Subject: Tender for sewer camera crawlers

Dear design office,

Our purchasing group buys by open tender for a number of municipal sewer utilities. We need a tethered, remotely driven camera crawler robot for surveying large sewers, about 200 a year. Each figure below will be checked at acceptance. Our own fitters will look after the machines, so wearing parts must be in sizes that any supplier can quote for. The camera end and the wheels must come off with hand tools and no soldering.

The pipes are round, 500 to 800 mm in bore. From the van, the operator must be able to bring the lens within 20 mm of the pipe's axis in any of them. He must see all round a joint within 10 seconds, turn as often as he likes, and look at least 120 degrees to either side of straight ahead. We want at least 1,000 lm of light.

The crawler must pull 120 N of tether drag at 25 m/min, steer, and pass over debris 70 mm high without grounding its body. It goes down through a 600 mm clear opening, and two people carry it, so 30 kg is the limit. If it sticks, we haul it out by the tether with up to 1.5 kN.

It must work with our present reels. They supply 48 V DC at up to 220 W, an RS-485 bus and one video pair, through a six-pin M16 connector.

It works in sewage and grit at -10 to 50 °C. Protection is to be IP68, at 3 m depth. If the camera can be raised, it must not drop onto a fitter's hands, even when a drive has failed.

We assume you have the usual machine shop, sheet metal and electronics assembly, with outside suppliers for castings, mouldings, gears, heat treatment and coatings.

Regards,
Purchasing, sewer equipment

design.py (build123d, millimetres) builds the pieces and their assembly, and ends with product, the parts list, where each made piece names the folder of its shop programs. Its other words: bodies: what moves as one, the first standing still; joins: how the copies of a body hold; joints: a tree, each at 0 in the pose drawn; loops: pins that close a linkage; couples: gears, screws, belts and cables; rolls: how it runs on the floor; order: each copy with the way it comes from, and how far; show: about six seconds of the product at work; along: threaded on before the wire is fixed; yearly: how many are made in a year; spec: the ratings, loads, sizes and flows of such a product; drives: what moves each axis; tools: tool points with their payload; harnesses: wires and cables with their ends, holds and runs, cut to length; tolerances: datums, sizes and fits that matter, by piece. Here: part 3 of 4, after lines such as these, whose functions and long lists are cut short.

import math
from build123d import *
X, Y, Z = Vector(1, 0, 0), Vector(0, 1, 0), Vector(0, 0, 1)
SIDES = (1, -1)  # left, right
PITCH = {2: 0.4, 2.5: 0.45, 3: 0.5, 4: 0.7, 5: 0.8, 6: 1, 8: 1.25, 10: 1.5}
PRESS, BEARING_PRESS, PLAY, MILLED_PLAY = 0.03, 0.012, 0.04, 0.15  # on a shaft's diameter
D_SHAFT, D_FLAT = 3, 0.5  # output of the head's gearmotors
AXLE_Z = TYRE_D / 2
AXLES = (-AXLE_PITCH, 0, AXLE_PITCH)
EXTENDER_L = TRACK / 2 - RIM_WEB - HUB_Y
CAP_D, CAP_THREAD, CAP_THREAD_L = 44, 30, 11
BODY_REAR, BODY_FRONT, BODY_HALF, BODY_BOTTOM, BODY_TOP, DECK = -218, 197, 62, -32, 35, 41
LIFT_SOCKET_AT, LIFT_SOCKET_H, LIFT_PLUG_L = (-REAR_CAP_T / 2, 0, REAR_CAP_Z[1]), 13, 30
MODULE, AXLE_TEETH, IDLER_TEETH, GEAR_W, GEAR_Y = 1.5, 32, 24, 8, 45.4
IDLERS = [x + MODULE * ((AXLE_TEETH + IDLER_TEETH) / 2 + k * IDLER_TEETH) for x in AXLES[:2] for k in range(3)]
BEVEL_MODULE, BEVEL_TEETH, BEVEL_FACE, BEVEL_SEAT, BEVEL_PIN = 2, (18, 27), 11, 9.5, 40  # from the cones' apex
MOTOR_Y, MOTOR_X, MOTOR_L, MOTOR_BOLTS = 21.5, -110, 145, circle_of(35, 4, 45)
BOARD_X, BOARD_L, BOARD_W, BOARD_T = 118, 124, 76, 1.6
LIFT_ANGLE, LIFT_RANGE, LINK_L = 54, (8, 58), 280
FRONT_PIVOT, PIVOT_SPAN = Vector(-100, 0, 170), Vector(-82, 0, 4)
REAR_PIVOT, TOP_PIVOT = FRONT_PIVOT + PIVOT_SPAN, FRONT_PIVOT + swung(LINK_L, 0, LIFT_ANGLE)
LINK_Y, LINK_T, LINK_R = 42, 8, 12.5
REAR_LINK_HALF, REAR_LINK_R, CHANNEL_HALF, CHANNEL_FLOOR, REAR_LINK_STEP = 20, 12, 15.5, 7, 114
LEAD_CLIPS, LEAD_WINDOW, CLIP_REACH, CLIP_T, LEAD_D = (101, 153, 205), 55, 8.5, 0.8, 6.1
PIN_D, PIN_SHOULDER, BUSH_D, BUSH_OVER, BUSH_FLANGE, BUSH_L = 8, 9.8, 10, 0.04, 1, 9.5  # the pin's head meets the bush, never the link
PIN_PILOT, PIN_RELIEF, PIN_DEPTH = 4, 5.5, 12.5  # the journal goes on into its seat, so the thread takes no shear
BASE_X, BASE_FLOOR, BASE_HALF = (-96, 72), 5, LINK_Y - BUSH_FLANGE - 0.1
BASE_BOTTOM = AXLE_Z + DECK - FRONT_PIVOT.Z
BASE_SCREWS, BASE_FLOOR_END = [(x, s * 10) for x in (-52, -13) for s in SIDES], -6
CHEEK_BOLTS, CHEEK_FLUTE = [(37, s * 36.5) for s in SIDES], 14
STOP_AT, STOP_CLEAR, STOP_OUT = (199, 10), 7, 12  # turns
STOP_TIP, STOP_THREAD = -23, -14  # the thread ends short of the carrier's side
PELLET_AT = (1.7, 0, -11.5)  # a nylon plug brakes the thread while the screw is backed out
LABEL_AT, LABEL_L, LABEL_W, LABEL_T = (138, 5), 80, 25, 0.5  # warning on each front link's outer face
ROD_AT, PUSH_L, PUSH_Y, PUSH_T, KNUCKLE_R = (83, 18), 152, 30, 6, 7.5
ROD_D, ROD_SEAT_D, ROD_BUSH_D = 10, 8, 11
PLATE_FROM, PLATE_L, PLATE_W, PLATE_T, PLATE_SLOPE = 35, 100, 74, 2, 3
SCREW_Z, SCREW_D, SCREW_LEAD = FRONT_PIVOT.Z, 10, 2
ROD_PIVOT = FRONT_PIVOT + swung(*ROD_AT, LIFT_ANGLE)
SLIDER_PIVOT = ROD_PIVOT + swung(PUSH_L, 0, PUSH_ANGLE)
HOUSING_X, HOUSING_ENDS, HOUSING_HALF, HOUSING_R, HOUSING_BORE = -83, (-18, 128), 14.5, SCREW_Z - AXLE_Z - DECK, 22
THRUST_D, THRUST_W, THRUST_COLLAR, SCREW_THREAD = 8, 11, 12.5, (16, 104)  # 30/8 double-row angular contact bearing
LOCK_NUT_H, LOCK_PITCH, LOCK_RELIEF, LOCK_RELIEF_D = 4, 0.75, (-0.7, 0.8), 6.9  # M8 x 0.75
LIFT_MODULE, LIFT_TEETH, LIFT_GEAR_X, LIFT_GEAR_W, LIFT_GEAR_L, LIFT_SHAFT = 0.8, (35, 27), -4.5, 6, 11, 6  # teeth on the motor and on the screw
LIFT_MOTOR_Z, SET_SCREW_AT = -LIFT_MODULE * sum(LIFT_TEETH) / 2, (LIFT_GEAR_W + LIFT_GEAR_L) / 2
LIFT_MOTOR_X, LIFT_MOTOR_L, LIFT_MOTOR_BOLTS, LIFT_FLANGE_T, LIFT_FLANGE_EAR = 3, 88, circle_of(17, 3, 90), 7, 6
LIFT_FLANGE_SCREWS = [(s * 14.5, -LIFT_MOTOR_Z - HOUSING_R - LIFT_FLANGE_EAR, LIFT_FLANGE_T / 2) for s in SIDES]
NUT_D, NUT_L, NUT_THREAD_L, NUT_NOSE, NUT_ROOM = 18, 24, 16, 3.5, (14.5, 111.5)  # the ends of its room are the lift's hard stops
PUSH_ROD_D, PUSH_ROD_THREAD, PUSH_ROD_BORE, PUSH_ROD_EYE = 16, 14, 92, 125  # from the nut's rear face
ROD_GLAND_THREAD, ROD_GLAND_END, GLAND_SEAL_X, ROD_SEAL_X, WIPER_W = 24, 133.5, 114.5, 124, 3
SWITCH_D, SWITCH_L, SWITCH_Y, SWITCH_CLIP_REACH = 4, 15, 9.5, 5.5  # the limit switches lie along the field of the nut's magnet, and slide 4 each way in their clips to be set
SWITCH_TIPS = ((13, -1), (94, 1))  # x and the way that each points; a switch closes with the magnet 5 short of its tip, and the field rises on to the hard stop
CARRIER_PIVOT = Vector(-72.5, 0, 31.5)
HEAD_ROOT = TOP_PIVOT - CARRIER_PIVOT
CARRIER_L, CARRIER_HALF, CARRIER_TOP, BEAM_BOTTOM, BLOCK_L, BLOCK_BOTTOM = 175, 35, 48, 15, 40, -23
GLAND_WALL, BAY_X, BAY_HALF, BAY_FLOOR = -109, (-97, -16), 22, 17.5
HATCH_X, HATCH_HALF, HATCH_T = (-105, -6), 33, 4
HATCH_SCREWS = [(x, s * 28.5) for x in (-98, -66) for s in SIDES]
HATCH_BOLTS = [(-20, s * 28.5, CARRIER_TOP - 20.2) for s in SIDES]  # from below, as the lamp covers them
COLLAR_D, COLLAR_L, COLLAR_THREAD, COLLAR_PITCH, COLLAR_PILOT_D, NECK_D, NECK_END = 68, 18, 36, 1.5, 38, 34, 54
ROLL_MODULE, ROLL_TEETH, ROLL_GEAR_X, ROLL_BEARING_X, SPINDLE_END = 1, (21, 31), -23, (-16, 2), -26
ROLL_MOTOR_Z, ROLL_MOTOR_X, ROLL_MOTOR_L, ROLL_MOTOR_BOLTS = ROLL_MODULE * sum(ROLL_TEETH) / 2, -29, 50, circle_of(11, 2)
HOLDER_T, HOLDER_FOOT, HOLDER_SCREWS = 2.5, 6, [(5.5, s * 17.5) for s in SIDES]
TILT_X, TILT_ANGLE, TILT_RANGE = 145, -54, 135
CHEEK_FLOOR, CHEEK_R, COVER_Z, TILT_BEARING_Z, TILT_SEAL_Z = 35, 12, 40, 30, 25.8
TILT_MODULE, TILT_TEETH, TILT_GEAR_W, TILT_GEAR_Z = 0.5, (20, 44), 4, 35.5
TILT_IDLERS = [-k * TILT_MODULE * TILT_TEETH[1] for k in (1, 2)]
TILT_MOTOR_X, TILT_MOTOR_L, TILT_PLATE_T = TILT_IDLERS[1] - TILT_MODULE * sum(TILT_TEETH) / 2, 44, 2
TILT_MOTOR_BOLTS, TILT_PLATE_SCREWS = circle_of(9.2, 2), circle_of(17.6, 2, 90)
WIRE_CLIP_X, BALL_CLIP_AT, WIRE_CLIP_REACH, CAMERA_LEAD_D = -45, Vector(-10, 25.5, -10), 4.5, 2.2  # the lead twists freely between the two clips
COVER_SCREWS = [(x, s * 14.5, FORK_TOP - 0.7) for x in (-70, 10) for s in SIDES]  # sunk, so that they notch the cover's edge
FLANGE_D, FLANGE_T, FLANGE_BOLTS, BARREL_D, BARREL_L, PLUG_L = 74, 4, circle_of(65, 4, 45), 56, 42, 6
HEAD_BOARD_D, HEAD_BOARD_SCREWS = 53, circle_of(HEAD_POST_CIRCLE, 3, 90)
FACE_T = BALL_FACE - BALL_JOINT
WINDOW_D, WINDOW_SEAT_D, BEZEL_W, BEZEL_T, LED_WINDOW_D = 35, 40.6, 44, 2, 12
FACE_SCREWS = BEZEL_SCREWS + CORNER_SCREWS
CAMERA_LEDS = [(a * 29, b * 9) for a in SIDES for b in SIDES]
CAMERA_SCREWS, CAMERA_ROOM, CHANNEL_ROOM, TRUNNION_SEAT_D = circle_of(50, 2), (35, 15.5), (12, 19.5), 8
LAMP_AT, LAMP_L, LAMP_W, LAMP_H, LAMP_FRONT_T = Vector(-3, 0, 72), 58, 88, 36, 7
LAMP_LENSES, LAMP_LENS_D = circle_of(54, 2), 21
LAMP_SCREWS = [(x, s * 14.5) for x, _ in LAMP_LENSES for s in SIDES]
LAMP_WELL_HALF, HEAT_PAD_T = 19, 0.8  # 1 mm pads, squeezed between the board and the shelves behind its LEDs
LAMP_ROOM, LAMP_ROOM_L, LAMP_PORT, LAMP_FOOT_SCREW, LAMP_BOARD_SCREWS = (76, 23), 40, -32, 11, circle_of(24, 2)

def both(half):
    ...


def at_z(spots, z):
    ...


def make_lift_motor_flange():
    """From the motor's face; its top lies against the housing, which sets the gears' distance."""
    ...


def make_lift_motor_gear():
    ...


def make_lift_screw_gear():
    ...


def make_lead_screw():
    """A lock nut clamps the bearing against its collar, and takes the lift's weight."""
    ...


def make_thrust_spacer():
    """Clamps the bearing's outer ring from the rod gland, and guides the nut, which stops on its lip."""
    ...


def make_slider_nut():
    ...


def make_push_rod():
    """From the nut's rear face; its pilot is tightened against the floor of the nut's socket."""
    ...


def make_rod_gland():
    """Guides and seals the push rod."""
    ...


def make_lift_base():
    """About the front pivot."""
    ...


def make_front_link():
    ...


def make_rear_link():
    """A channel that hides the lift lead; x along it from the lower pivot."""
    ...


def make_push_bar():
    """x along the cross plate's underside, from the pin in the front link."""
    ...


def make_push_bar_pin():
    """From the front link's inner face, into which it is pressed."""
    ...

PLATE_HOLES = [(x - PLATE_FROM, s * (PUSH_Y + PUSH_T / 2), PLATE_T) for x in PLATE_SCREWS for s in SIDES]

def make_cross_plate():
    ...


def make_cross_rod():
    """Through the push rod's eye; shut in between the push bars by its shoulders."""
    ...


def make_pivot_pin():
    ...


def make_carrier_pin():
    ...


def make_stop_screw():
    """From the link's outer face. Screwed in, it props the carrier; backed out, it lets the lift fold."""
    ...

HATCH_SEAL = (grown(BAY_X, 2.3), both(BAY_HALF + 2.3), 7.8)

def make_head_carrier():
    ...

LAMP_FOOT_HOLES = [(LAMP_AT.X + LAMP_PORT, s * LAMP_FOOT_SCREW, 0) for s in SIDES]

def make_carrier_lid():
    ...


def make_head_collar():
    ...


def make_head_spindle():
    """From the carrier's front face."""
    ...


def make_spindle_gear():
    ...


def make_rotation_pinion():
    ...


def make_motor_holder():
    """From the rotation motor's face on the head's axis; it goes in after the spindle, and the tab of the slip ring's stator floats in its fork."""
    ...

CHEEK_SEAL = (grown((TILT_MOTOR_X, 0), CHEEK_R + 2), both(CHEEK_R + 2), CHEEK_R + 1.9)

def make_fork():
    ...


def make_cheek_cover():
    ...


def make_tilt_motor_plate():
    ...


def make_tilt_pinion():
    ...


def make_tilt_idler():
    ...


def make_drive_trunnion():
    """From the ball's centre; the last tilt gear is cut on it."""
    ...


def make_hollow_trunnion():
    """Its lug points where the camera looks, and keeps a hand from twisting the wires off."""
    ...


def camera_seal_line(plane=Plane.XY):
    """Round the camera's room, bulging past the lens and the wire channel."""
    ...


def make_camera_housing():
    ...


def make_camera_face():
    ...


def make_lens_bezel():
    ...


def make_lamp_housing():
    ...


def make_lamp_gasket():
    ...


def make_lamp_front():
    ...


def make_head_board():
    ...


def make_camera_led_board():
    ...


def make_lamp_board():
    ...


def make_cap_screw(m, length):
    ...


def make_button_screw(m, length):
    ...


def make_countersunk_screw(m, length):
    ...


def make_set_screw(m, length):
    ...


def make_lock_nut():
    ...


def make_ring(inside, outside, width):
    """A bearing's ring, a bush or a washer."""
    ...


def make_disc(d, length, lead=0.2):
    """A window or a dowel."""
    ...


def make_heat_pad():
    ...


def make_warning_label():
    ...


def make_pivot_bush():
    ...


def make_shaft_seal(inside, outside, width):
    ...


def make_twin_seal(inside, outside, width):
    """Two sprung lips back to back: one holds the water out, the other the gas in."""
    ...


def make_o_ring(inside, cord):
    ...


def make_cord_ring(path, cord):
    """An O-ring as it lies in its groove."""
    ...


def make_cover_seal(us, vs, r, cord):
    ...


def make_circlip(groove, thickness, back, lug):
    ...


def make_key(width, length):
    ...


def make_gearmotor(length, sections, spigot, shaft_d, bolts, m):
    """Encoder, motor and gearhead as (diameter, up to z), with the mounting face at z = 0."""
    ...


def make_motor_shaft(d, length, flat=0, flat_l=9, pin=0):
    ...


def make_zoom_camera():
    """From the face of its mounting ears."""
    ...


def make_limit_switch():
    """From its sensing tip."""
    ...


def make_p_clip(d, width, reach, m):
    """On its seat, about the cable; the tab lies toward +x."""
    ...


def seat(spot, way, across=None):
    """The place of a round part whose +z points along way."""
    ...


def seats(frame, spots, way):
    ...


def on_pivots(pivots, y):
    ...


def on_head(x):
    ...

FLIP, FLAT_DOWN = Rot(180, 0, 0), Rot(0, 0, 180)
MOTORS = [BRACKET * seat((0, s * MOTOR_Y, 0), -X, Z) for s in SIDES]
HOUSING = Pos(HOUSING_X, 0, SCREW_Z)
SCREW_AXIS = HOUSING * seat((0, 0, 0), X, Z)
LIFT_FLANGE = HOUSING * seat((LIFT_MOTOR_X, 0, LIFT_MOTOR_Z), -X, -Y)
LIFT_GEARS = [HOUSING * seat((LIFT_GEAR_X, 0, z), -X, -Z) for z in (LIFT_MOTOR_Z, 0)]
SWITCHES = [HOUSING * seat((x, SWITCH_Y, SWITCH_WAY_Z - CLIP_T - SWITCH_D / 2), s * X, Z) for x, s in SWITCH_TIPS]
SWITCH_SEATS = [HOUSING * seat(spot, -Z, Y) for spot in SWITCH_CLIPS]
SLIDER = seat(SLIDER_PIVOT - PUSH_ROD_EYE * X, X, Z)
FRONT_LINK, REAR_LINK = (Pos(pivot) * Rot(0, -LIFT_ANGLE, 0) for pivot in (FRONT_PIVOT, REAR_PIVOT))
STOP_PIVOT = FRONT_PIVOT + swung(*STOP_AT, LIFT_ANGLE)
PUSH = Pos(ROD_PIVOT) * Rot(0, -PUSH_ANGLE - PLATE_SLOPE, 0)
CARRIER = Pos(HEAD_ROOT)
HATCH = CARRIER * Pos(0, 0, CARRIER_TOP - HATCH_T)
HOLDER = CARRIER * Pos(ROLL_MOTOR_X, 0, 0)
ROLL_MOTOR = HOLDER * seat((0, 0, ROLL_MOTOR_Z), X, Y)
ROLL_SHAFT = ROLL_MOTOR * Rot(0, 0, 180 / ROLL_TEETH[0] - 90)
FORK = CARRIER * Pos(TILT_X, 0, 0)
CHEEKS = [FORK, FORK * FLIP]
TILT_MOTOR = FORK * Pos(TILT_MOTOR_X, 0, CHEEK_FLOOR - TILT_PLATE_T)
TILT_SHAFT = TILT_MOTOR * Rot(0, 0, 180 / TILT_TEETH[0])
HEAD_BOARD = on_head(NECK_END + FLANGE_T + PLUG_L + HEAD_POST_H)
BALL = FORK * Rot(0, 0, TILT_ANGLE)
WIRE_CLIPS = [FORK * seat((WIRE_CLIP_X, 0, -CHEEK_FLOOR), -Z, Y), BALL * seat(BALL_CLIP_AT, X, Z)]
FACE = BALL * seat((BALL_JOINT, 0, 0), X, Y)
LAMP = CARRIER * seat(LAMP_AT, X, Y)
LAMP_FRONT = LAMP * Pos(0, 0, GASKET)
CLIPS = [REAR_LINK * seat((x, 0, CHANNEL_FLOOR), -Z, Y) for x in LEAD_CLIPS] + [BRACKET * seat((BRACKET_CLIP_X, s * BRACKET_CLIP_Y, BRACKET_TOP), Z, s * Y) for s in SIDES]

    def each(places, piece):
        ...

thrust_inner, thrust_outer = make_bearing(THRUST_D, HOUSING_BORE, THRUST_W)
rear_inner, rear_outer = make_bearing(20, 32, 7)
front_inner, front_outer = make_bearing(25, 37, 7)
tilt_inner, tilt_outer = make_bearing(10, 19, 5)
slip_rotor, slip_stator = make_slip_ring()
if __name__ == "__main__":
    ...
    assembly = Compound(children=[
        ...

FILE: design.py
        SCREW_AXIS * FLAT_DOWN * make_lead_screw(),  # Lead screw-1
        SCREW_AXIS * make_thrust_spacer(),  # Thrust spacer-1
        SCREW_AXIS * thrust_inner,  # Thrust bearing inner ring-1
        SCREW_AXIS * thrust_outer,  # Thrust bearing outer ring-1
        SCREW_AXIS * Pos(0, 0, -LOCK_NUT_H) * make_lock_nut(),  # Thrust lock nut-1
        LIFT_GEARS[0] * make_lift_motor_gear(),  # Lift motor gear-1
        LIFT_GEARS[1] * make_lift_screw_gear(),  # Lift screw gear-1
        *each([gear * seat((LIFT_SHAFT / 2 - D_FLAT + 5, 0, SET_SCREW_AT), X) for gear in LIFT_GEARS], make_set_screw(3, 5)),  # Coupling set screw
        LIFT_FLANGE * make_lift_motor_flange(),  # Lift motor flange-1
        LIFT_FLANGE * make_gearmotor(LIFT_MOTOR_L, [(20, -79), (21.8, -32), (22, 0)], (11.96, 1.5), LIFT_SHAFT, LIFT_MOTOR_BOLTS, 2),  # Lift motor-1
        LIFT_FLANGE * Rot(0, 0, -90) * make_motor_shaft(LIFT_SHAFT, LIFT_MOTOR_X - LIFT_GEAR_X + LIFT_GEAR_L, flat=D_FLAT, flat_l=LIFT_GEAR_L + 1),  # Lift motor shaft-1
        *each(seats(LIFT_FLANGE, at_z(LIFT_MOTOR_BOLTS, LIFT_FLANGE_T), Z), make_countersunk_screw(2, 10)),  # Lift motor screw
        *each(seats(LIFT_FLANGE, LIFT_FLANGE_SCREWS, -Y), make_cap_screw(3, 12)),  # Lift flange screw
        SLIDER * make_slider_nut(),  # Slider nut-1
        SLIDER * Pos(0, 0, NUT_NOSE - 3) * make_ring(13, 17, 3),  # Ring magnet-1
        SLIDER * make_push_rod(),  # Push rod-1
        seat(SLIDER_PIVOT - 5 * Y, Y) * make_ring(ROD_D, ROD_BUSH_D + BUSH_OVER, 10),  # Push rod bush-1
        SCREW_AXIS * make_rod_gland(),  # Rod gland-1
        SCREW_AXIS * Pos(0, 0, GLAND_SEAL_X) * make_o_ring(19.5, 1.5),  # Rod gland O-ring-1
        SCREW_AXIS * Pos(0, 0, ROD_SEAL_X) * make_o_ring(15.5, 2),  # Push rod O-ring-1
        SCREW_AXIS * Pos(0, 0, ROD_GLAND_END - WIPER_W) * make_shaft_seal(PUSH_ROD_D - PLAY, 22, WIPER_W),  # Rod wiper-1
        *each(SWITCHES, make_limit_switch()),  # Limit switch
        *each(SWITCH_SEATS, make_p_clip(SWITCH_D, 5, SWITCH_CLIP_REACH, 2)),  # Barrel clip
        *each([clip * Pos(SWITCH_CLIP_REACH, 0, 2 * CLIP_T) for clip in SWITCH_SEATS], make_cap_screw(2, 5)),  # Barrel clip screw

        Pos(FRONT_PIVOT) * make_lift_base(),  # Lift base-1
        *each(seats(Pos(FRONT_PIVOT), at_z(BASE_SCREWS, BASE_BOTTOM + BASE_FLOOR), Z), make_button_screw(6, 12)),  # Lift base screw
        *each(seats(Pos(FRONT_PIVOT), at_z(CHEEK_BOLTS, BASE_BOTTOM + BASE_FLOOR), Z), make_cap_screw(4, 12)),  # Base cheek screw
        *each([FRONT_LINK * seat((0, y, 0), -Y, X) for y in (LINK_Y + LINK_T, -LINK_Y)], make_front_link()),  # Front link
        REAR_LINK * make_rear_link(),  # Rear link-1
        *each([PUSH * seat((0, y, 0), -Y, X) for y in (PUSH_Y + PUSH_T, -PUSH_Y)], make_push_bar()),  # Push bar
        *each(on_pivots([ROD_PIVOT], PUSH_Y), make_ring(ROD_D, ROD_BUSH_D + BUSH_OVER, PUSH_T)),  # Push bar bush
        PUSH * Pos(PLATE_FROM, 0, 0) * make_cross_plate(),  # Cross plate-1
        *each(seats(PUSH * Pos(PLATE_FROM, 0, 0), PLATE_HOLES, Z), make_button_screw(3, 8)),  # Cross plate screw
        seat(SLIDER_PIVOT, Y) * make_cross_rod(),  # Cross rod-1
        *each([place * FLIP for place in on_pivots([ROD_PIVOT], LINK_Y)], make_push_bar_pin()),  # Push bar pin
        *each(on_pivots([FRONT_PIVOT, TOP_PIVOT], LINK_Y) + on_pivots([REAR_PIVOT, TOP_PIVOT + PIVOT_SPAN], REAR_LINK_HALF + BUSH_FLANGE + 0.1), make_pivot_bush()),  # Pivot bush
        *each(on_pivots([REAR_PIVOT, TOP_PIVOT + PIVOT_SPAN], REAR_LINK_HALF) + on_pivots([FRONT_PIVOT], BASE_HALF), make_pivot_pin()),  # Pivot pin
        *each(on_pivots([TOP_PIVOT], BASE_HALF), make_carrier_pin()),  # Carrier pin
        *each(on_pivots([STOP_PIVOT], LINK_Y + LINK_T), make_stop_screw()),  # Stop screw
        *each([place * seat(PELLET_AT, X) for place in on_pivots([STOP_PIVOT], LINK_Y + LINK_T)], make_disc(2.58, 2.05)),  # Locking pellet
        *each([FRONT_LINK * seat((LABEL_AT[0], s * (LINK_Y + LINK_T), LABEL_AT[1]), s * Y, -s * X) for s in SIDES], make_warning_label()),  # Warning label
        *each(CLIPS, make_p_clip(LEAD_D, 8, CLIP_REACH, 3)),  # Cable clip
        *each([clip * Pos(CLIP_REACH, 0, 2 * CLIP_T) for clip in CLIPS], make_cap_screw(3, 6)),  # Clip screw

        CARRIER * make_head_carrier(),  # Head carrier-1
        HATCH * make_carrier_lid(),  # Carrier lid-1
        HATCH * Pos(0, 0, -0.58) * make_cover_seal(*HATCH_SEAL, 1.5),  # Carrier lid O-ring-1
        *each(seats(HATCH, at_z(HATCH_SCREWS, HATCH_T), Z), make_countersunk_screw(2.5, 10)),  # Carrier lid screw
        *each(seats(CARRIER, HATCH_BOLTS, -Z), make_cap_screw(2.5, 20)),  # Carrier lid bolt
        on_head(0) * make_head_collar(),  # Head collar-1
        on_head(-3) * make_o_ring(35.5, 1.5),  # Collar O-ring-1
        on_head(0) * make_head_spindle(),  # Head spindle-1
        on_head(ROLL_BEARING_X[0]) * rear_inner,  # Rear head bearing inner ring-1
        on_head(ROLL_BEARING_X[0]) * rear_outer,  # Rear head bearing outer ring-1
        on_head(ROLL_BEARING_X[1]) * front_inner,  # Front head bearing inner ring-1
        on_head(ROLL_BEARING_X[1]) * front_outer,  # Front head bearing outer ring-1
        on_head(COLLAR_L) * FLIP * make_twin_seal(30, 40, 7),  # Spindle seal-1
        on_head(ROLL_GEAR_X) * make_spindle_gear(),  # Spindle gear-1
        on_head(ROLL_GEAR_X + 3.8) * seat((8.2, 0, 0), X, Z) * make_key(3, 6),  # Spindle key-1
        on_head(ROLL_GEAR_X - 1.25) * make_circlip(19, 1.2, 2.6, 4),  # Spindle circlip-1
        on_head(SPINDLE_END) * slip_rotor,  # Slip ring rotor-1
        on_head(SPINDLE_END) * slip_stator,  # Slip ring stator-1
        HOLDER * make_motor_holder(),  # Motor holder-1
        *each(seats(HOLDER, at_z(HOLDER_SCREWS, BAY_FLOOR + HOLDER_FOOT), Z), make_cap_screw(4, 12)),  # Holder screw
        ROLL_MOTOR * make_gearmotor(ROLL_MOTOR_L, [(15, -44), (15.8, -22), (16, 0)], (4.96, 1), D_SHAFT, ROLL_MOTOR_BOLTS, 2),  # Rotation motor-1
        ROLL_SHAFT * make_motor_shaft(D_SHAFT, 12, flat=D_FLAT),  # Rotation motor shaft-1
        *each(seats(ROLL_MOTOR, at_z(ROLL_MOTOR_BOLTS, HOLDER_T), Z), make_countersunk_screw(2, 6)),  # Rotation motor screw
        ROLL_SHAFT * Pos(0, 0, ROLL_GEAR_X - ROLL_MOTOR_X) * make_rotation_pinion(),  # Rotation pinion-1

        FORK * make_fork(),  # Fork-1
        on_head(NECK_END + FLANGE_T + 3) * make_o_ring(53.5, 1.5),  # Fork O-ring-1
        *each(seats(on_head(NECK_END), at_z(FLANGE_BOLTS, 0), -Z), make_countersunk_screw(3, 10)),  # Fork screw
        HEAD_BOARD * make_head_board(),  # Head board-1
        *each(seats(HEAD_BOARD, at_z(HEAD_BOARD_SCREWS, BOARD_T), Z), make_cap_screw(2, 6)),  # Head board screw
        *each([cheek * Pos(0, 0, COVER_Z) for cheek in CHEEKS], make_cheek_cover()),  # Cheek cover
        *each([cheek * Pos(0, 0, COVER_Z - 0.58) for cheek in CHEEKS], make_cover_seal(*CHEEK_SEAL, 1.5)),  # Cheek O-ring
        *each([cheek * Pos(spot) for cheek in CHEEKS for spot in COVER_SCREWS], make_countersunk_screw(2.5, 8)),  # Cheek cover screw
        *each([cheek * Pos(0, 0, TILT_BEARING_Z) for cheek in CHEEKS], tilt_inner),  # Tilt bearing inner ring
        *each([cheek * Pos(0, 0, TILT_BEARING_Z) for cheek in CHEEKS], tilt_outer),  # Tilt bearing outer ring

        *each([cheek * Pos(0, 0, TILT_SEAL_Z) for cheek in CHEEKS], make_twin_seal(10, 16, 4)),  # Trunnion seal
        FORK * make_drive_trunnion(),  # Drive trunnion-1
        BALL * FLIP * make_hollow_trunnion(),  # Hollow trunnion-1
        *each(WIRE_CLIPS, make_p_clip(CAMERA_LEAD_D, 5, WIRE_CLIP_REACH, 2)),  # Wire clip
        *each([clip * Pos(WIRE_CLIP_REACH, 0, 2 * CLIP_T) for clip in WIRE_CLIPS], make_cap_screw(2, 5)),  # Wire clip screw
        *each([FORK * Pos(x, 0, TILT_GEAR_Z) * Rot(0, 0, 180 / TILT_TEETH[1] * (1 - k)) for k, x in enumerate(TILT_IDLERS)], make_tilt_idler()),  # Tilt idler
        *each([FORK * Pos(x, 0, CHEEK_FLOOR - 5.5) for x in TILT_IDLERS], make_disc(3, 10, 0.3)),  # Tilt idler pin
        TILT_MOTOR * make_tilt_motor_plate(),  # Tilt motor plate-1
        TILT_MOTOR * make_gearmotor(TILT_MOTOR_L, [(11.5, -38), (11.8, -18), (12, 0)], (3.3, 0.5), D_SHAFT, TILT_MOTOR_BOLTS, 2),  # Tilt motor-1
        TILT_SHAFT * make_motor_shaft(D_SHAFT, 6.5, flat=D_FLAT),  # Tilt motor shaft-1
        FORK * Pos(TILT_MOTOR_X, 0, TILT_GEAR_Z) * Rot(0, 0, 180 / TILT_TEETH[0]) * make_tilt_pinion(),  # Tilt pinion-1
        *each(seats(TILT_MOTOR, at_z(TILT_MOTOR_BOLTS + TILT_PLATE_SCREWS, TILT_PLATE_T), Z), make_countersunk_screw(2, 6)),  # Tilt motor screw
        BALL * make_camera_housing(),  # Camera housing-1
        FACE * Pos(0, 0, -0.375) * make_cord_ring(camera_seal_line(), 1),  # Camera O-ring-1
        FACE * make_camera_face(),  # Camera face-1
        FACE * Pos(0, 0, FACE_T - BEZEL_T) * make_lens_bezel(),  # Lens bezel-1
        FACE * Pos(0, 0, FACE_T - BEZEL_T - 2) * make_disc(WINDOW_D + 4, 1.9),  # Lens window-1
        FACE * Pos(0, 0, FACE_T - BEZEL_T - 1) * make_o_ring(WINDOW_D + 4, 1),  # Window O-ring-1
        *each(seats(FACE, at_z(CAMERA_LEDS, FACE_T - 2), Z), make_disc(LED_WINDOW_D - 0.2, 1.9)),  # LED window
        *each(seats(FACE, at_z(FACE_SCREWS, FACE_T), Z), make_countersunk_screw(2, 10)),  # Face screw
        FACE * Pos(0, 0, -BOARD_T) * make_camera_led_board(),  # Camera LED board-1
        FACE * Pos(0, 0, -BOARD_T) * make_zoom_camera(),  # Zoom camera-1
        *each(seats(FACE, at_z(CAMERA_SCREWS, -BOARD_T - 1.5), -Z), make_cap_screw(2, 6)),  # Camera screw

        LAMP * make_lamp_housing(),  # Lamp housing-1
        CARRIER * Pos(LAMP_AT.X + LAMP_PORT, 0, CARRIER_TOP + 0.58) * make_o_ring(32, 1.5),  # Lamp O-ring-1
        *each(seats(HATCH, LAMP_FOOT_HOLES, -Z), make_cap_screw(4, 10)),  # Lamp foot screw
        LAMP * Pos(0, 0, -0.05) * make_lamp_gasket(),  # Lamp gasket-1
        LAMP_FRONT * make_lamp_front(),  # Lamp front-1
        *each(seats(LAMP_FRONT, at_z(LAMP_LENSES, LAMP_FRONT_T - 2), Z), make_disc(LAMP_LENS_D - 0.2, 1.9)),  # Lamp window
        *each(seats(LAMP_FRONT, at_z(LAMP_SCREWS, LAMP_FRONT_T), Z), make_countersunk_screw(2, 12)),  # Lamp front screw
        LAMP_FRONT * Pos(0, 0, -BOARD_T) * make_lamp_board(),  # Lamp board-1
        *each([LAMP_FRONT * Pos(spot) for spot in at_z(LAMP_LENSES, -BOARD_T - HEAT_PAD_T)], make_heat_pad()),  # Thermal pad
        *each(seats(LAMP_FRONT, at_z(LAMP_BOARD_SCREWS, -BOARD_T), -Z), make_cap_screw(2, 5)),  # Lamp board screw
    ])


# The product

ALUMINIUM, STAINLESS, TURNED_STAINLESS, GEAR_STEEL = "aluminium 6061-T6", "stainless steel 316", "stainless steel 303", "case-hardening steel 16MnCr5"
DRIVE_MOTOR = "planetary gear motor 42 mm, 48 V, 80 W, 100:1, 66 rpm, 8 N m, with encoder and suppression capacitors"
LIFT_MOTOR = "planetary gear motor 22 mm, 12 V, 20 W, 80:1, 132 rpm, 1 N m, with encoder and suppression capacitors"
ROTATION_MOTOR = "planetary gear motor 16 mm, 12 V, 2 W, 500:1, 16 rpm, 0.4 N m, with encoder, slip clutch and suppression capacitors"
TILTING_MOTOR = "planetary gear motor 12 mm, 12 V, 1 W, 450:1, 17 rpm, 0.18 N m, with encoder, slip clutch and suppression capacitors"
SLIP_RING = "capsule slip ring 12.5 mm, 6 ways, 2 A, gold contacts"
BEVEL_PAIR = "stock bevel gear, module 2, {} teeth, ratio 1.5:1, hardened, finished bore"


def made(material, finish, *names):
    return {name: {"folder": name.lower().replace(" ", "_"), "material": material, "finish": finish} for name in names}


def bought(name, finish="stainless steel", **more):
    return {"bought": name, "finish": finish, **more}


def screws(size, *names):
    return {name: bought(size, material="stainless steel 316") for name in names}


def rubber(name):
    return bought(name, "black rubber", material="rubber NBR")


def bearing(name, size):
    return {f"{name} {ring} ring": bought(f"BEARING {size}", "steel") for ring in ("inner", "outer")}


def thread(male, d, pitch, start, end):
    return {"male": male, "d": d, "pitch": pitch, "from": start, "to": end}


def stem(d, pitch, length):
    return [thread(True, d, pitch, (0, 0, 0), (0, 0, -length))]


def pin_threads(pivots, half, depth=PIN_DEPTH):
    return [thread(False, 6, 1, pivot + s * (half - PIN_PILOT) * Y, pivot + s * (half - depth) * Y) for pivot in pivots for s in SIDES]


def gearmotor(name, unit, grams, bolts, m):
    holes = [thread(False, m, PITCH[m], (x, y, 0), (x, y, -2.5 * m)) for x, y in bolts]
    return {name: bought(unit, "steel", material="steel", grams=grams, threads=holes), f"{name} shaft": bought(unit, "steel", material="steel C45")}


def copies(name, first, last=None):
    """copies(name, 4) are the first four, copies(name, 5, 8) the next."""
    return [f"{name}-{k}" for k in (range(first, last + 1) if last else range(1, first + 1))]


def point(frame, *spot):
    return (frame * Pos(*spot)).position if spot else frame.position


def way(frame, direction):
    return point(frame, direction) - frame.position


def hinge(name, on, at, axis, **more):
    return {"name": name, "type": "hinge", "on": on, "moves": name, "at": at, "axis": axis, **more}


def mesh(follows, drive, ratio, *between):
    return {"follows": follows, "drive": drive, "ratio": ratio, "between": between}


def put(what, side=None, travel=30, **more):
    return {"put": [what] if isinstance(what, str) else what, **({"from": side, "travel": travel} if side is not None else {}), **more}


def rings(name, k=1):
    return [f"{name} inner ring-{k}", f"{name} outer ring-{k}"]


def group(name, *order):
    return {"group": name, "steps": list(order)}


pieces = {
    **made(ALUMINIUM, "aluminium", "Body", "Lid", "Front plate", "Rear cap", "Motor bracket", "Inner rim", "Outer rim", "Middle hub", "Middle wheel", "Lift motor flange", "Thrust spacer",
           "Lift base", "Rear link", "Head carrier", "Carrier lid", "Motor holder", "Fork", "Cheek cover", "Tilt motor plate", "Camera housing", "Camera face", "Lens bezel", "Lamp housing", "Lamp front"),
    **made(ALUMINIUM, "dark grey anodised aluminium", "Wheel extender", "Lift housing"),
    **made(STAINLESS, "stainless steel", "Tether anchor", "Lowering eye", "Front link"),
    **made(STAINLESS, "chrome", "Push rod"),
    **made(STAINLESS, "blackened stainless steel", "Push bar", "Cross plate"),
    **made(TURNED_STAINLESS, "stainless steel", "Bearing carrier", "Middle bearing carrier", "Idler pin", "Hub cap", "Lead screw", "Stop screw", "Head collar"),
    **made("stainless steel 420", "stainless steel", "Rear axle", "Middle axle", "Front axle", "Hub seat", "Cross rod", "Head spindle", "Drive trunnion", "Hollow trunnion"),
    **made("stainless steel 420", "stainless steel", "Pivot pin", "Carrier pin", "Push bar pin"),  # from quenched and tempered bar, 600 MPa yield
    **made(GEAR_STEEL, "steel", "Axle gear", "Idler gear"),
    **made("brass C360", "brass", "Spindle gear", "Rotation pinion", "Tilt pinion", "Tilt idler"),
    **made("steel C45", "blackened steel", "Lift motor gear", "Lift screw gear"),
    **made("phosphor bronze", "bronze", "Slider nut"),
    **made("phosphor bronze", "nickel-plated", "Rod gland"),
    **made("rubber NBR", "black rubber", "Lamp gasket"),
    "Tread ring": bought("round rubber ring 104.14 x 5.33 (AS568-346), NBR", "black rubber", material="rubber NBR", flexible=True),
    **made("FR4", "green", "Drive board", "Head board"),
    **made("FR4", "black", "Camera LED board"),
    **made("FR4", "white", "Lamp board"),
    "Tyre": bought("foam-filled block-tread tyre 9 x 3.00-4, 230 x 76, 100 kg", "black rubber", material="rubber", grams=900),
    **gearmotor("Drive motor", DRIVE_MOTOR, 850, MOTOR_BOLTS, 4),
    **gearmotor("Lift motor", LIFT_MOTOR, 140, LIFT_MOTOR_BOLTS, 2),
    **gearmotor("Rotation motor", ROTATION_MOTOR, 52, ROLL_MOTOR_BOLTS, 2),
    **gearmotor("Tilt motor", TILTING_MOTOR, 26, TILT_MOTOR_BOLTS, 2),
    "Bevel pinion": bought(BEVEL_PAIR.format(BEVEL_TEETH[0]), "steel", material="steel C45"),
    "Bevel wheel": bought(BEVEL_PAIR.format(BEVEL_TEETH[1]), "steel", material="steel C45"),
    "Slip ring rotor": bought(SLIP_RING, "black plastic", material="PC", grams=6),
    "Slip ring stator": bought(SLIP_RING, "black plastic", material="PC", grams=1),
    "Zoom camera": bought("camera module, 10x optical zoom, 1/4 inch, 12 V 2.5 W", "black plastic", material="PC", grams=60),
    "Tether socket": bought("bulkhead connector M16, 6 pins, 60 V 8 A, IP68, with face seal", material=STAINLESS, threads=stem(16, 1.5, 7)),
    "Cable gland": bought("brass cable gland M12 x 1.5, cable 3 to 6.5 mm, IP68", "nickel-plated", material="brass", threads=stem(12, 1.5, 6)),
    "Lift socket": bought("panel socket M12, 17 pins, screened, IP68, square flange 25 with face seal", "nickel-plated", material="brass", grams=26,
                          threads=[thread(False, 12, 1, (0, 0, LIFT_SOCKET_H), (0, 0, LIFT_SOCKET_H - 8))]),
    "Lift plug": bought("angled plug M12, 17 pins, screened, IP68, moulded onto its cable", "black plastic", material="TPU", grams=20, threads=stem(12, 1, 7)),
    "Limit switch": bought("Hall switch, smooth barrel 4 x 15, omnipolar, on at 4 mT along the barrel, 3 to 24 V, open collector, with leads", material=STAINLESS, grams=1.5),
    "Ring magnet": bought("ring magnet NdFeB 17 x 13 x 3, axially magnetised", "nickel-plated", material="steel", grams=2),
    "Fill valve": bought("capped nitrogen fill and relief valve M6 with face seal", material=STAINLESS, threads=stem(6, 1, 9)),
    "Lens window": bought("toughened glass window 39 x 1.9", "clear", material="glass"),
    "LED window": bought("frosted glass window 11.8 x 1.9", "white frosted glass", material="glass"),
    "Lamp window": bought("frosted glass window 20.8 x 1.9", "white frosted glass", material="glass"),
    "Cable clip": bought("nylon P-clip 6 mm, 8 wide, M3, black", "black plastic", material="PA6"),
    "Locking pellet": bought("nylon thread-locking pellet for a 2.5 mm hole", "white plastic", material="PA6"),
    "Warning label": bought("self-adhesive polycarbonate label 80 x 25 x 0.5, printed: Crushing hazard. Switch off the reel before reaching in", "yellow plastic", material="PC"),
    "Thermal pad": bought("thermal pad 14 x 16 x 1, 6 W/mK, adhesive on one side", "grey rubber", material="silicone rubber", grams=0.7),
    "Wire clip": bought("nylon P-clip 2.2 mm, 5 wide, M2, black", "black plastic", material="PA6"),
    "Barrel clip": bought("nylon P-clip 4 mm, 5 wide, M2, black", "black plastic", material="PA6"),
    "Pivot bush": bought("dry-running polymer flange bearing, shaft 8, seat 10, flange 15, 9.5 long", "dark grey plastic", material="filled pa6 with solid lubricant", grams=0.5),
    "Push bar bush": bought("dry-running polymer sleeve bearing, shaft 10, seat 11, 6 long", "dark grey plastic", material="filled pa6 with solid lubricant", grams=0.15),
    "Push rod bush": bought("dry-running polymer sleeve bearing, shaft 10, seat 11, 10 long", "dark grey plastic", material="filled pa6 with solid lubricant", grams=0.25),
    **bearing("Idler bearing", 6000), **bearing("Pinion bearing", 6803),
    **bearing("Axle bearing", 6002), **bearing("Rear head bearing", 6804), **bearing("Front head bearing", 6805), **bearing("Tilt bearing", 6800),
    **{f"Thrust bearing {ring} ring": bought("double-row angular contact ball bearing 30/8-2RS, 8 x 22 x 11, C0 2.6 kN", "steel", material="bearing steel 100Cr6") for ring in ("inner", "outer")},
    "Axle seal": rubber("rotary shaft seal 15 x 25 x 6, pressure type BABSL, 5 bar, stainless spring, nbr"),
    "Spindle seal": rubber("rotary shaft seal 30 x 40 x 7, type DC with two opposed lips, 1 bar, nbr"),
    "Trunnion seal": rubber("rotary shaft seal 10 x 16 x 4, type DC with two opposed lips, 1 bar, nbr"),
    "Rod wiper": rubber("metal-cased rod wiper seal 16 x 22 x 3, nbr"),
    "Lift housing O-ring": rubber("O-ring 102 x 1.5, NBR"),
    "Camera O-ring": rubber("O-ring 64 x 1, NBR"),
    "Rod gland O-ring": rubber("ORING 19.5x1.5"),
    "Push rod O-ring": rubber("ORING 15.5x2"),
    "Lid O-ring": rubber("O-ring 310 x 2, NBR"),
    "Rear cap O-ring": rubber("O-ring 46 x 2, NBR"),
    "Carrier lid O-ring": rubber("O-ring 80 x 1.5, NBR"),
    "Cheek O-ring": rubber("O-ring 65 x 1.5, NBR"),
    "Carrier O-ring": rubber("ORING 35.5x1.5"),
    "Idler O-ring": rubber("ORING 12x1.5"),
    "Collar O-ring": rubber("ORING 35.5x1.5"),
    "Fork O-ring": rubber("ORING 53.5x1.5"),
    "Window O-ring": rubber("ORING 39x1"),
    "Lamp O-ring": rubber("ORING 32x1.5"),
    "Axle circlip": bought("shaft circlip DIN 471 15 x 1, groove 14.3 x 1.1", "blackened spring steel", material="spring steel", flexible=True),
    "Idler circlip": bought("shaft circlip DIN 471 10 x 1, groove 9.6 x 1.1", "blackened spring steel", material="spring steel", flexible=True),
    "Spindle circlip": bought("shaft circlip DIN 471 20 x 1.2, groove 19 x 1.3", "blackened spring steel", material="spring steel", flexible=True),
    "Long key": bought("parallel key DIN 6885 A 5 x 5 x 22", "steel", material="steel C45"),
    "Short key": bought("parallel key DIN 6885 A 5 x 5 x 10", "steel", material="steel C45"),
    "Spindle key": bought("parallel key DIN 6885 A 3 x 3 x 6", "steel", material="steel C45"),
    "Pinion pin": bought("slotted spring pin ISO 8752, 4 x 16, 11.2 kN in double shear", "blackened spring steel", material="spring steel"),
    **screws("ISO2338 3x10", "Tilt idler pin"), **screws("ISO7089 M8", "Wheel washer"), **screws("ISO4026 M3x5", "Coupling set screw"),
    **screws("ISO4762 M2x5", "Lamp board screw", "Wire clip screw", "Barrel clip screw"), **screws("ISO4762 M2x6", "Head board screw", "Camera screw"),
    **screws("ISO4762 M3x6", "Drive board screw", "Clip screw"), **screws("ISO4762 M3x8", "Lid screw", "Lift socket screw"), **screws("ISO4762 M3x10", "Lift housing screw", "Carrier screw"),
    **screws("ISO4762 M3x12", "Lift flange screw"), **screws("ISO4762 M5x45", "Bracket bolt"), **screws("ISO4035 M8x0.75", "Thrust lock nut"),
    **screws("ISO4762 M4x10", "Bracket screw", "Lamp foot screw"), **screws("ISO4762 M4x12", "Rear cap screw", "Holder screw", "Base cheek screw"), **screws("ISO7380 M4x20", "Drive motor screw"),
    **screws("ISO7380 M3x8", "Cross plate screw", "Lowering eye screw"), **screws("ISO7380 M6x12", "Anchor screw", "Lift base screw"), **screws("ISO7380 M6x20", "Rim screw"), **screws("ISO7380 M8x16", "Wheel screw"),
    **screws("ISO10642 M2x6", "Rotation motor screw", "Tilt motor screw"), **screws("ISO10642 M2x10", "Lift motor screw", "Face screw"), **screws("ISO10642 M2x12", "Lamp front screw"),
    **screws("ISO10642 M2.5x8", "Cheek cover screw"), **screws("ISO10642 M3x8", "Front plate screw"), **screws("ISO10642 M3x10", "Fork screw"),
    **screws("ISO10642 M2.5x10", "Carrier lid screw"), **screws("ISO4762 M2.5x20", "Carrier lid bolt"), **screws("ISO10642 M4x12", "Middle wheel screw"),
}
pieces["Outer rim"]["inside"] = "black paint"
for name, planned in {
    "Hub cap": [thread(True, CAP_THREAD, 1.5, (0, 0, -3), (0, 0, -10))],
    "Wheel extender": [thread(False, CAP_THREAD, 1.5, (0, 0, EXTENDER_L + 9.5), (0, 0, EXTENDER_L + 9.5 - CAP_THREAD_L))],
    "Lead screw": [thread(True, SCREW_D, SCREW_LEAD, *[z * Z for z in SCREW_THREAD]), thread(True, THRUST_D, LOCK_PITCH, LIFT_GEAR_X * Z, LOCK_RELIEF[0] * Z)],
    "Slider nut": [thread(False, SCREW_D, SCREW_LEAD, 0 * Z, NUT_THREAD_L * Z), thread(False, PUSH_ROD_THREAD, 1, NUT_L * Z, (NUT_THREAD_L + 1.6) * Z)],
    "Push rod": [thread(True, PUSH_ROD_THREAD, 1, NUT_L * Z, (NUT_THREAD_L + 3) * Z)],
    "Rod gland": [thread(True, ROD_GLAND_THREAD, 1, (HOUSING_ENDS[1] - 1) * Z, (HOUSING_ENDS[1] - 7) * Z)],
    "Lift housing": [thread(False, ROD_GLAND_THREAD, 1, HOUSING_ENDS[1] * X, (HOUSING_ENDS[1] - 8.5) * X)],
    "Stop screw": [thread(True, 8, 1.25, (0, 0, -2.5), (0, 0, STOP_THREAD))],
    "Front link": [thread(False, 8, 1.25, (*STOP_AT, 0), (*STOP_AT, LINK_T))],
    "Head collar": [thread(True, COLLAR_THREAD, COLLAR_PITCH, (0, 0, -8.3), (0, 0, ROLL_BEARING_X[0]))],
    "Head carrier": [thread(False, COLLAR_THREAD, COLLAR_PITCH, -6.5 * X, -19 * X)] + pin_threads([CARRIER_PIVOT], BASE_HALF, PIN_DEPTH + 1.5),
    "Lift base": pin_threads([Vector()], BASE_HALF),
    "Rear link": pin_threads([Vector(), LINK_L * X], REAR_LINK_HALF),
    **{pin: [thread(True, 6, 1, (0, 0, -PIN_RELIEF), (0, 0, -PIN_DEPTH))] for pin in ("Pivot pin", "Carrier pin")},
}.items():
    pieces[name]["threads"] = planned

bodies, joints, couples, joins = {"frame": ["Body-1"]}, [], [], []
gearing, wheels = [], []  # steps of assembly
for side, (hand, s) in enumerate(zip(("left", "right"), SIDES)):
    n, out = side + 1, s * Y
    gearing += [put(copies(piece, 6 * side + 1, 6 * side + 6), out) for piece in ("Idler O-ring", "Idler pin")]
    train = []
    for place, x in enumerate(IDLERS):
        k, name = 6 * side + place + 1, f"{hand} idler {place + 1}"
        bodies[name] = [f"Idler gear-{k}", f"Idler bearing outer ring-{k}"]
        joints.append(hinge(name, "frame", (x, s * (GEAR_Y + GEAR_W / 2), AXLE_Z), Y))
        joins += [[f"Idler pin-{k}", "Body-1", "press"], [*bodies[name][::-1], "press"], [f"Idler bearing inner ring-{k}", f"Idler pin-{k}", "press"]]
        gearing += [group(name, put(f"Idler gear-{k}"), put(rings("Idler bearing", k), out)), put(f"@{name}", path=[-out * 14, Z * 80]), put(f"Idler circlip-{k}", -out, 5)]
        train.append((x, name, f"Idler gear-{k}", IDLER_TEETH))
    for place, (where, x) in enumerate(zip(("Rear", "Middle", "Front"), AXLES)):
        k, name, stub = 3 * side + place + 1, f"{hand} {where.lower()} wheel", f"{where} axle-{n}"
        w = n + 4 if where == "Middle" else 2 * side + place // 2 + 1
        carrier = f"Middle bearing carrier-{n}" if where == "Middle" else f"Bearing carrier-{w}"
        gear, pair = f"Axle gear-{k}", (k, k + 6)
        seals = [f"Axle seal-{b}" for b in pair]
        key, clip = (f"Short key-{2 * side + place}", f"Axle circlip-{2 * side + place + 2}") if place else (f"Long key-{n}", f"Axle circlip-{n}")
        bevel = [] if place else [f"Bevel wheel-{n}"]
        bodies[name] = [stub, gear, key, clip, *bevel, *[f"Axle bearing inner ring-{b}" for b in pair]]
        joints.append(hinge(name, "frame", (x, s * BODY_HALF, AXLE_Z), Y))
        joins += [[seal, carrier, "press"] for seal in seals] + [[ring, on, "press"] for b in pair for ring, on in zip(rings("Axle bearing", b), (stub, carrier))]
        # The carrier stands on its flange while a sleeve on the outer bearing's outer ring presses the axle in.
        # The inner bearing follows under a punch that bears on both its rings, with the axle's wheel end on the anvil.
        gearing += [group(f"{name} stub", put(stub), put(rings("Axle bearing", pair[1]), out, 50)),
                    group(f"{name} axle", put(carrier), *[put(seal, -out, 60) for seal in seals], put(f"@{name} stub", -out, 80), put(rings("Axle bearing", pair[0]), -out, 45),
                          put(f"Carrier O-ring-{k}", -out, 40), put(key, X, 10)),
                    put(gear, path=[-out * (GEAR_W + 1), Z * 80]), *[put(wheel, Z, 80) for wheel in bevel],
                    put(f"@{name} axle", out, 45), put(copies("Carrier screw", 4 * k - 3, 4 * k), out), put(clip, -out, 5)]
        if where == "Middle":
            hub, bolts = f"Middle hub-{n}", copies("Middle wheel screw", 3 * n - 2, 3 * n)
            outer = [f"Middle wheel-{n}", *copies("Tread ring", 3 * n - 2, 3 * n)]
            last = [group(name, put(outer[0]), put(outer[1:], out)), put(f"@{name}", out, 40), put(bolts, out)]
        else:
            hub, bolts, outer = f"Wheel extender-{w}", copies("Rim screw", 4 * w - 3, 4 * w), [f"{piece}-{w}" for piece in ("Inner rim", "Tyre", "Outer rim", "Hub cap")]
            last = [*[put(piece, out, 80) for piece in outer[:3]], put(bolts, out, 60), put(outer[3], out, 50)]
        bodies[name] += [f"Hub seat-{w}", hub, f"Wheel washer-{w}", f"Wheel screw-{w}", *outer, *bolts]
        wheels += [put(f"Hub seat-{w}", out), put(hub, out, 65), put(f"Wheel washer-{w}", out, 45), put(f"Wheel screw-{w}", out, 60), *last]
        train.append((x, name, gear, AXLE_TEETH))
    train.sort()
    bodies[f"{hand} motor"] = [f"Drive motor shaft-{n}", f"Bevel pinion-{n}", f"Pinion pin-{n}", f"Pinion bearing inner ring-{n}"]
    joints.append(hinge(f"{hand} motor", "frame", point(MOTORS[side]), X))
    joins += [[a, b, "press"] for a, b in zip([f"Pinion pin-{n}", *rings("Pinion bearing", n)], 2 * [f"Bevel pinion-{n}"] + ["Motor bracket-1"])]
    couples.append(mesh(f"{hand} motor", f"{hand} rear wheel", -s * BEVEL_TEETH[1] / BEVEL_TEETH[0], f"Bevel pinion-{n}", f"Bevel wheel-{n}"))
    couples += [mesh(b[1], a[1], -a[3] / b[3], b[2], a[2]) for a, b in zip(train, train[1:])]

LOOK = way(FACE, Z)
LIFT_SWING = [angle - LIFT_ANGLE for angle in LIFT_RANGE]
bodies |= {
    "lift": [*copies("Front link", 2), *copies("Pivot bush", 4), *copies("Push bar pin", 2), *copies("Warning label", 2)],
    "rear link": ["Rear link-1", *copies("Pivot pin", 4), *copies("Cable clip", 3), *copies("Clip screw", 3)],
    "push plate": [*copies("Push bar", 2), *copies("Push bar bush", 2), "Cross plate-1", *copies("Cross plate screw", 4), "Cross rod-1"],
    "slider": ["Slider nut-1", "Ring magnet-1", "Push rod-1", "Push rod bush-1"],
    "lead screw": ["Lead screw-1", "Lift screw gear-1", "Coupling set screw-2", "Thrust bearing inner ring-1", "Thrust lock nut-1"],
    "lift motor": ["Lift motor shaft-1", "Lift motor gear-1", "Coupling set screw-1"],
    "left stop": ["Stop screw-1", "Locking pellet-1"],
    "right stop": ["Stop screw-2", "Locking pellet-2"],
    "carrier": ["Head carrier-1", "Carrier lid-1", "Carrier lid O-ring-1", *copies("Carrier lid screw", 4), *copies("Carrier lid bolt", 2), *copies("Carrier pin", 2), *copies("Pivot bush", 7, 8), "Cable gland-1", "Fill valve-2",
                "Head collar-1", "Collar O-ring-1", "Rear head bearing outer ring-1", "Front head bearing outer ring-1", "Spindle seal-1", "Slip ring stator-1", "Motor holder-1",
                *copies("Holder screw", 2), "Rotation motor-1", *copies("Rotation motor screw", 2), "Lamp housing-1", "Lamp O-ring-1", *copies("Lamp foot screw", 2), "Lamp gasket-1",
                "Lamp front-1", *copies("Lamp window", 2), *copies("Lamp front screw", 4), "Lamp board-1", *copies("Lamp board screw", 2), *copies("Thermal pad", 2)],
    "rotation pinion": ["Rotation motor shaft-1", "Rotation pinion-1"],
    "head rotation": ["Head spindle-1", "Rear head bearing inner ring-1", "Front head bearing inner ring-1", "Spindle gear-1", "Spindle key-1", "Spindle circlip-1", "Slip ring rotor-1",
                      "Fork-1", "Fork O-ring-1", *copies("Fork screw", 4), "Head board-1", *copies("Head board screw", 3), *copies("Cheek cover", 2), *copies("Cheek O-ring", 2),
                      *copies("Cheek cover screw", 8), *copies("Tilt bearing outer ring", 2), *copies("Trunnion seal", 2), *copies("Tilt idler pin", 2), "Tilt motor plate-1",
                      "Tilt motor-1", *copies("Tilt motor screw", 4), "Wire clip-1", "Wire clip screw-1"],
    "tilt idler 1": ["Tilt idler-1"],
    "tilt idler 2": ["Tilt idler-2"],
    "tilt pinion": ["Tilt motor shaft-1", "Tilt pinion-1"],
    "head tilt": ["Camera housing-1", "Drive trunnion-1", "Hollow trunnion-1", *copies("Tilt bearing inner ring", 2), "Camera O-ring-1", "Camera face-1", "Lens bezel-1", "Lens window-1",
                  "Window O-ring-1", *copies("LED window", 4), *copies("Face screw", 8), "Camera LED board-1", "Zoom camera-1", *copies("Camera screw", 2), "Wire clip-2", "Wire clip screw-2"],
}
joints += [
    # The lift folds below about 21 degrees only with both stop screws backed out; the limit switches end its range, with the nut 1.5 short of its upper stop and 0.7 of the lower.
    hinge("lift", "frame", FRONT_PIVOT, -Y, range=LIFT_SWING, after={"left stop": 360 * STOP_CLEAR, "right stop": 360 * STOP_CLEAR}),
    hinge("carrier", "lift", TOP_PIVOT, Y),
    hinge("rear link", "frame", REAR_PIVOT, -Y),
    hinge("push plate", "lift", ROD_PIVOT, Y),
    hinge("slider", "frame", SLIDER_PIVOT, X, type="slide"),
    hinge("lead screw", "frame", point(HOUSING), X),
    hinge("lift motor", "frame", point(LIFT_FLANGE), X),
    *[hinge(f"{hand} stop", "lift", STOP_PIVOT + s * LINK_Y * Y, s * Y, type="screw", pitch=PITCH[8], range=[0, 360 * STOP_OUT], comes_out=True) for hand, s in zip(("left", "right"), SIDES)],
    hinge("head rotation", "carrier", HEAD_ROOT, X),
    hinge("rotation pinion", "carrier", point(ROLL_MOTOR), X),
    hinge("head tilt", "head rotation", point(FORK), Z, range=[angle - TILT_ANGLE for angle in both(TILT_RANGE)]),
    *[hinge(f"tilt idler {k + 1}", "head rotation", point(FORK, x, 0, TILT_GEAR_Z), Z) for k, x in enumerate(TILT_IDLERS)],
    hinge("tilt pinion", "head rotation", point(TILT_MOTOR), Z),
]
couples += [
    mesh("lead screw", "slider", -360 / SCREW_LEAD, "Lead screw-1", "Slider nut-1"),
    mesh("lift motor", "lead screw", -LIFT_TEETH[1] / LIFT_TEETH[0], "Lift motor gear-1", "Lift screw gear-1"),
    mesh("rotation pinion", "head rotation", -ROLL_TEETH[1] / ROLL_TEETH[0], "Rotation pinion-1", "Spindle gear-1"),
    mesh("tilt idler 1", "head tilt", -1, "Tilt idler-1", "Drive trunnion-1"),
    mesh("tilt idler 2", "tilt idler 1", -1, "Tilt idler-2", "Tilt idler-1"),
    mesh("tilt pinion", "tilt idler 2", -TILT_TEETH[1] / TILT_TEETH[0], "Tilt pinion-1", "Tilt idler-2"),
]
# Bearings, lip seals and bought pins are drawn at their nominal sizes; inner rings sit on k6, outer rings that stand still are a push fit in H7 against opposed shoulders, or float (at the bevel pinions)
# The trunnions go in with retaining compound as well, which seals them
joins += [[a, b, "press"] for a, b in [
    *zip(copies("Pivot bush", 8), 2 * copies("Front link", 2) + 2 * ["Lift base-1"] + 2 * ["Head carrier-1"]), *zip(copies("Push bar bush", 2), copies("Push bar", 2)),
    *zip(copies("Locking pellet", 2), copies("Stop screw", 2)), ("Rod wiper-1", "Rod gland-1"), ("Spindle seal-1", "Head collar-1"),
    *zip(copies("Push bar pin", 2), copies("Front link", 2)), ("Push rod bush-1", "Push rod-1"),
    *zip(rings("Thrust bearing"), ("Lead screw-1", "Lift housing-1")),
    *zip(rings("Rear head bearing") + rings("Front head bearing"), 2 * ("Head spindle-1", "Head collar-1")),
    *zip(rings("Tilt bearing") + rings("Tilt bearing", 2), ("Drive trunnion-1", "Fork-1", "Hollow trunnion-1", "Fork-1")),
    *[(part, "Fork-1") for part in copies("Trunnion seal", 2) + copies("Tilt idler pin", 2)],
    ("Drive trunnion-1", "Camera housing-1"), ("Hollow trunnion-1", "Camera housing-1"),
]]
# The pinions drive by their flats and are only kept on by retaining compound; the windows are bonded all round with silicone;
# the thermal pads and the warning labels stick by their own adhesive.
joins += [[a, b, "glue"] for a, b in [
    ("Slip ring rotor-1", "Head spindle-1"), ("Rotation pinion-1", "Rotation motor shaft-1"), ("Tilt pinion-1", "Tilt motor shaft-1"),
    *[(glass, "Camera face-1") for glass in copies("LED window", 4)], *[(glass, "Lamp front-1") for glass in copies("Lamp window", 2)],
    *[(pad, "Lamp housing-1") for pad in copies("Thermal pad", 2)], ("Ring magnet-1", "Slider nut-1"),
    *zip(copies("Warning label", 2), copies("Front link", 2)),
]]
joins += [[switch, clip, "clamp"] for switch, clip in zip(copies("Limit switch", 2), copies("Barrel clip", 2))]

# The axles go through their seals in a fitting sleeve.
# Screws in metal, the thrust lock nut, pivot pins, push rod, rod gland and hub caps go in with medium thread lock; gears, lead screw and seals are greased.
order = [
    put("Body-1"), *gearing,
    *[group(f"pinion {n}", put(f"Bevel pinion-{n}"), put(rings("Pinion bearing", n), X)) for n in (1, 2)],
    group("motors", put("Motor bracket-1"), *[put([f"Drive motor-{n}", f"Drive motor shaft-{n}"], X) for n in (1, 2)], put(copies("Drive motor screw", 8), -X),
          put("@pinion 1", -X), put("@pinion 2", -X), put(copies("Pinion pin", 2), Z, 35)),
    put("@motors", path=[X * 12, Z * 80]), put([*copies("Bracket screw", 2), "Bracket bolt-1"], Z, 70), put(copies("Cable clip", 4, 5), Z), put(copies("Clip screw", 4, 5), Z),
    put("Drive board-1", Z, 70), put(copies("Drive board screw", 4), Z, 70),
    put("Front plate-1", X), put(copies("Front plate screw", 4), X),
    group("rear cap", put("Rear cap-1"), put("Rear cap O-ring-1", X), put("Tether socket-1", -X), put("Lift socket-1", Z), put(copies("Lift socket screw", 4), Z),
          put("Tether anchor-1", -Z), put(copies("Anchor screw", 2), -Z)),
    put("@rear cap", -X), put(copies("Rear cap screw", 4), -X, 40),
    group("rod gland", put("Rod gland-1"), put("Rod gland O-ring-1", -X), put("Push rod O-ring-1", X), put("Rod wiper-1", X)),
    group("push rod", put("Push rod-1"), put("Push rod bush-1", Y), put("@rod gland", -X, 110), put("Slider nut-1", -X), put("Ring magnet-1", -X)),
    group("lift screw", put("Lead screw-1"), put(rings("Thrust bearing"), -X), put("Thrust lock nut-1", -X, 20)),
    group("lift motor", put("Lift motor flange-1"), put(["Lift motor-1", "Lift motor shaft-1"], X), put(copies("Lift motor screw", 3), -X), put("Lift motor gear-1", -X), put("Coupling set screw-1", -Z)),
    *[group(f"limit {n}", put(f"Barrel clip-{n}"), put(f"Limit switch-{n}", -s * X)) for n, (_, s) in enumerate(SWITCH_TIPS, 1)],
    group("lift drive", put("Lift housing-1"), put("Lift screw gear-1", -Z), put("@lift screw", X, 150), put("Coupling set screw-2", -Z), put("Thrust spacer-1", X, 130), put("@push rod", X, 120),
          put("@limit 1", -Z), put("@limit 2", -Z), put(copies("Barrel clip screw", 2), -Z), put("@lift motor", -Z), put(copies("Lift flange screw", 2), -Z)),
    group("lid", put("Lid-1"), put("Lid O-ring-1", -Z), put("Fill valve-1", Z), put("Lift housing O-ring-1", Z), put("@lift drive", Z), put(copies("Lift housing screw", 8), -Z),
          put("Lift base-1", Z), put(copies("Lift base screw", 4) + copies("Base cheek screw", 2), Z, 50), put("Pivot bush-5", -Y, 12), put("Pivot bush-6", Y, 12)),
    put("@lid", Z, 50), put(copies("Lid screw", 16), Z), put("Cross rod-1", Y, 100),
    *[step for n, s in zip((1, 2), SIDES) for step in (group(f"push bar {n}", put(f"Push bar-{n}"), put(f"Push bar bush-{n}", s * Y)), put(f"@push bar {n}", s * Y, 10))],
    put("Cross plate-1", way(PUSH, Z)), put(copies("Cross plate screw", 4), way(PUSH, Z)),
    group("rear link", put("Rear link-1"), put(copies("Cable clip", 3), way(REAR_LINK, -Z)), put(copies("Clip screw", 3), way(REAR_LINK, -Z))),
    put("@rear link", Z, 50), put("Pivot pin-1", Y), put("Pivot pin-2", -Y),
    # A tube through the collar backs the front bearing's inner ring as the spindle goes in; the rear bearing follows under a punch that bears on both its rings.
    group("spindle", put("Head collar-1"), put("Collar O-ring-1", -X), put(rings("Front head bearing"), X), put("Spindle seal-1", X), put("Head spindle-1", X, 50), put(rings("Rear head bearing"), -X),
          put("Spindle key-1", Z), put("Spindle gear-1", -X), put("Spindle circlip-1", -X), put(["Slip ring rotor-1", "Slip ring stator-1"], -X), put("Fork O-ring-1", X),
          put("Head board-1", X), put(copies("Head board screw", 3), X)),
    group("rotation drive", put("Motor holder-1"), put(["Rotation motor-1", "Rotation motor shaft-1"], -X), put(copies("Rotation motor screw", 2), X), put("Rotation pinion-1", X)),
    group("carrier", put("Head carrier-1"), put("Pivot bush-7", -Y, 12), put("Pivot bush-8", Y, 12), put("Cable gland-1", -X), put("Fill valve-2", Y),
          put("@spindle", X, 40), put("@rotation drive", Z, 60), put(copies("Holder screw", 2), Z, 40)),
    put("@carrier", Z, 50), put("Pivot pin-3", Y), put("Pivot pin-4", -Y), put("Lift plug-1", Z),
    *[step for n, s in zip((1, 2), SIDES) for step in (
        group(f"front link {n}", put(f"Front link-{n}"), put([f"Pivot bush-{n}", f"Pivot bush-{n + 2}", f"Push bar pin-{n}"], -s * Y), put(f"Warning label-{n}", s * Y)),
        put(f"@front link {n}", s * Y), put([f"Pivot pin-{n + 4}", f"Carrier pin-{n}"], s * Y),
        group(f"stop {n}", put(f"Stop screw-{n}"), put(f"Locking pellet-{n}", X, 10)), put(f"@stop {n}", s * Y))],
    group("tilt drive", put("Tilt motor plate-1"), put(["Tilt motor-1", "Tilt motor shaft-1"], -Z), put(copies("Tilt motor screw", 2), Z), put("Tilt pinion-1", Z)),
    group("camera face", put("Camera face-1"), put(["Lens window-1", *copies("LED window", 4)], LOOK), put("Window O-ring-1", LOOK),
          put("Camera LED board-1", -LOOK), put("Zoom camera-1", -LOOK), put(copies("Camera screw", 2), -LOOK)),
    *[group(f"trunnion {n}", put(f"{kind} trunnion-1"), put(rings("Tilt bearing", n), -s * Z)) for n, s, kind in zip((1, 2), SIDES, ("Drive", "Hollow"))],
    group("head", put("Fork-1"), put("Camera housing-1", X, 100), *[put(part, s * Z) for n, s in zip((1, 2), SIDES) for part in (f"Trunnion seal-{n}", f"@trunnion {n}")],
          put("Wire clip-1", -Z), put("Wire clip screw-1", -Z), put("Wire clip-2", LOOK, 60), put("Wire clip screw-2", LOOK, 60),
          put("@tilt drive", Z, 60), put(copies("Tilt motor screw", 3, 4), Z), put(copies("Tilt idler pin", 2), Z), put("Tilt idler-1", Z), put("Tilt idler-2", Z),
          put("Camera O-ring-1", LOOK), put("@camera face", LOOK, 80), put("Lens bezel-1", LOOK), put(copies("Face screw", 8), LOOK),
          *[put(part, s * Z) for n, s in zip((1, 2), SIDES) for part in (f"Cheek O-ring-{n}", f"Cheek cover-{n}", copies("Cheek cover screw", 4 * n - 3, 4 * n))]),
    put("@head", X), put(copies("Fork screw", 4), -X, 15),
    group("lamp front", put("Lamp front-1"), put(copies("Lamp window", 2), X), put("Lamp board-1", -X), put(copies("Lamp board screw", 2), -X)),
    group("lamp", put("Lamp housing-1"), put("Lamp O-ring-1", -Z), put("Carrier lid-1", -Z), put(copies("Lamp foot screw", 2), -Z)),
    put("Carrier lid O-ring-1", Z), put("@lamp", Z), put(copies("Carrier lid screw", 4), Z), put(copies("Carrier lid bolt", 2), path=[-Z * 100, X * 120]),
    put(["Lamp gasket-1", *copies("Thermal pad", 2)], X), put("@lamp front", X), put(copies("Lamp front screw", 4), X),
    *[put(part, s * Y) for n, s in zip((1, 2), SIDES) for part in (f"Lowering eye-{n}", copies("Lowering eye screw", 4 * n - 3, 4 * n))],
    *wheels,
]


# Wiring
# Rails
#   48 V, 4.6 A: from the reel through the tether, fused at 6.3 A on the drive board. The stop button is on the reel and cuts this rail.
#   12 V, 3.3 A (4 A peak): TPS54560 on the drive board; lift, rotation, the lamp (fused at 1.5 A), and the head through the slip ring (fused at 1 A).
#   3.3 V, 0.2 A: an AP63203 on the drive board, and another on the head board (60 mA); controllers, encoders and sensors.
# Loads
#   wheel motors, 1.7 A each (2.5 A peak, held to 3.4 A for the two together), and encoders: MOSFET bridges with shunts and INA180 amplifiers, J3 and J4, motor leads
#   lift motor, 1.7 A (2 A peak), and encoder: DRV8871, J5, motor lead
#   the lift's limit switches: J6, limit switch lead; the upper one is its home, and a rise of current on the way down means that the stop screws are in
#   rotation motor, 0.2 A, and encoder: DRV8871, J2, lift lead
#   lamp, 0.9 A, about 1250 lm: AP63200 on the lamp board, which a level of 0 to 3.3 V on a pair of its own dims and turns off; J2, lift lead
#   tilt motor, 0.1 A, and encoder: DRV8871 on the head board, J2 there, motor lead; the tilt homes on its stop lug
#   camera, 0.2 A, and its LEDs, 0.12 A: head board J3, camera lead; a line driver there feeds the video pair, which runs through to the tether
#   an inclinometer and a pressure sensor on each of the two boards, on I2C; the head's inclinometer tells which way up the camera is
# Video and bus run in twisted pairs, each in its own screen; the screens end on the shells of the rear cap's sockets.

def plug(board, ref, **more):
    return {"board": f"{board} board-1", "ref": ref, **more}


def leads(unit, at, out, by="lead", **more):
    return {"on": unit, "by": by, "at": at, "out": out, **more}

def in_clip(k, **more):
    return {"by": f"Cable clip-{k}", "at": point(CLIPS[k - 1], 0, 0, LEAD_D / 2 + CLIP_T), "along": way(CLIPS[k - 1], Y), **more}
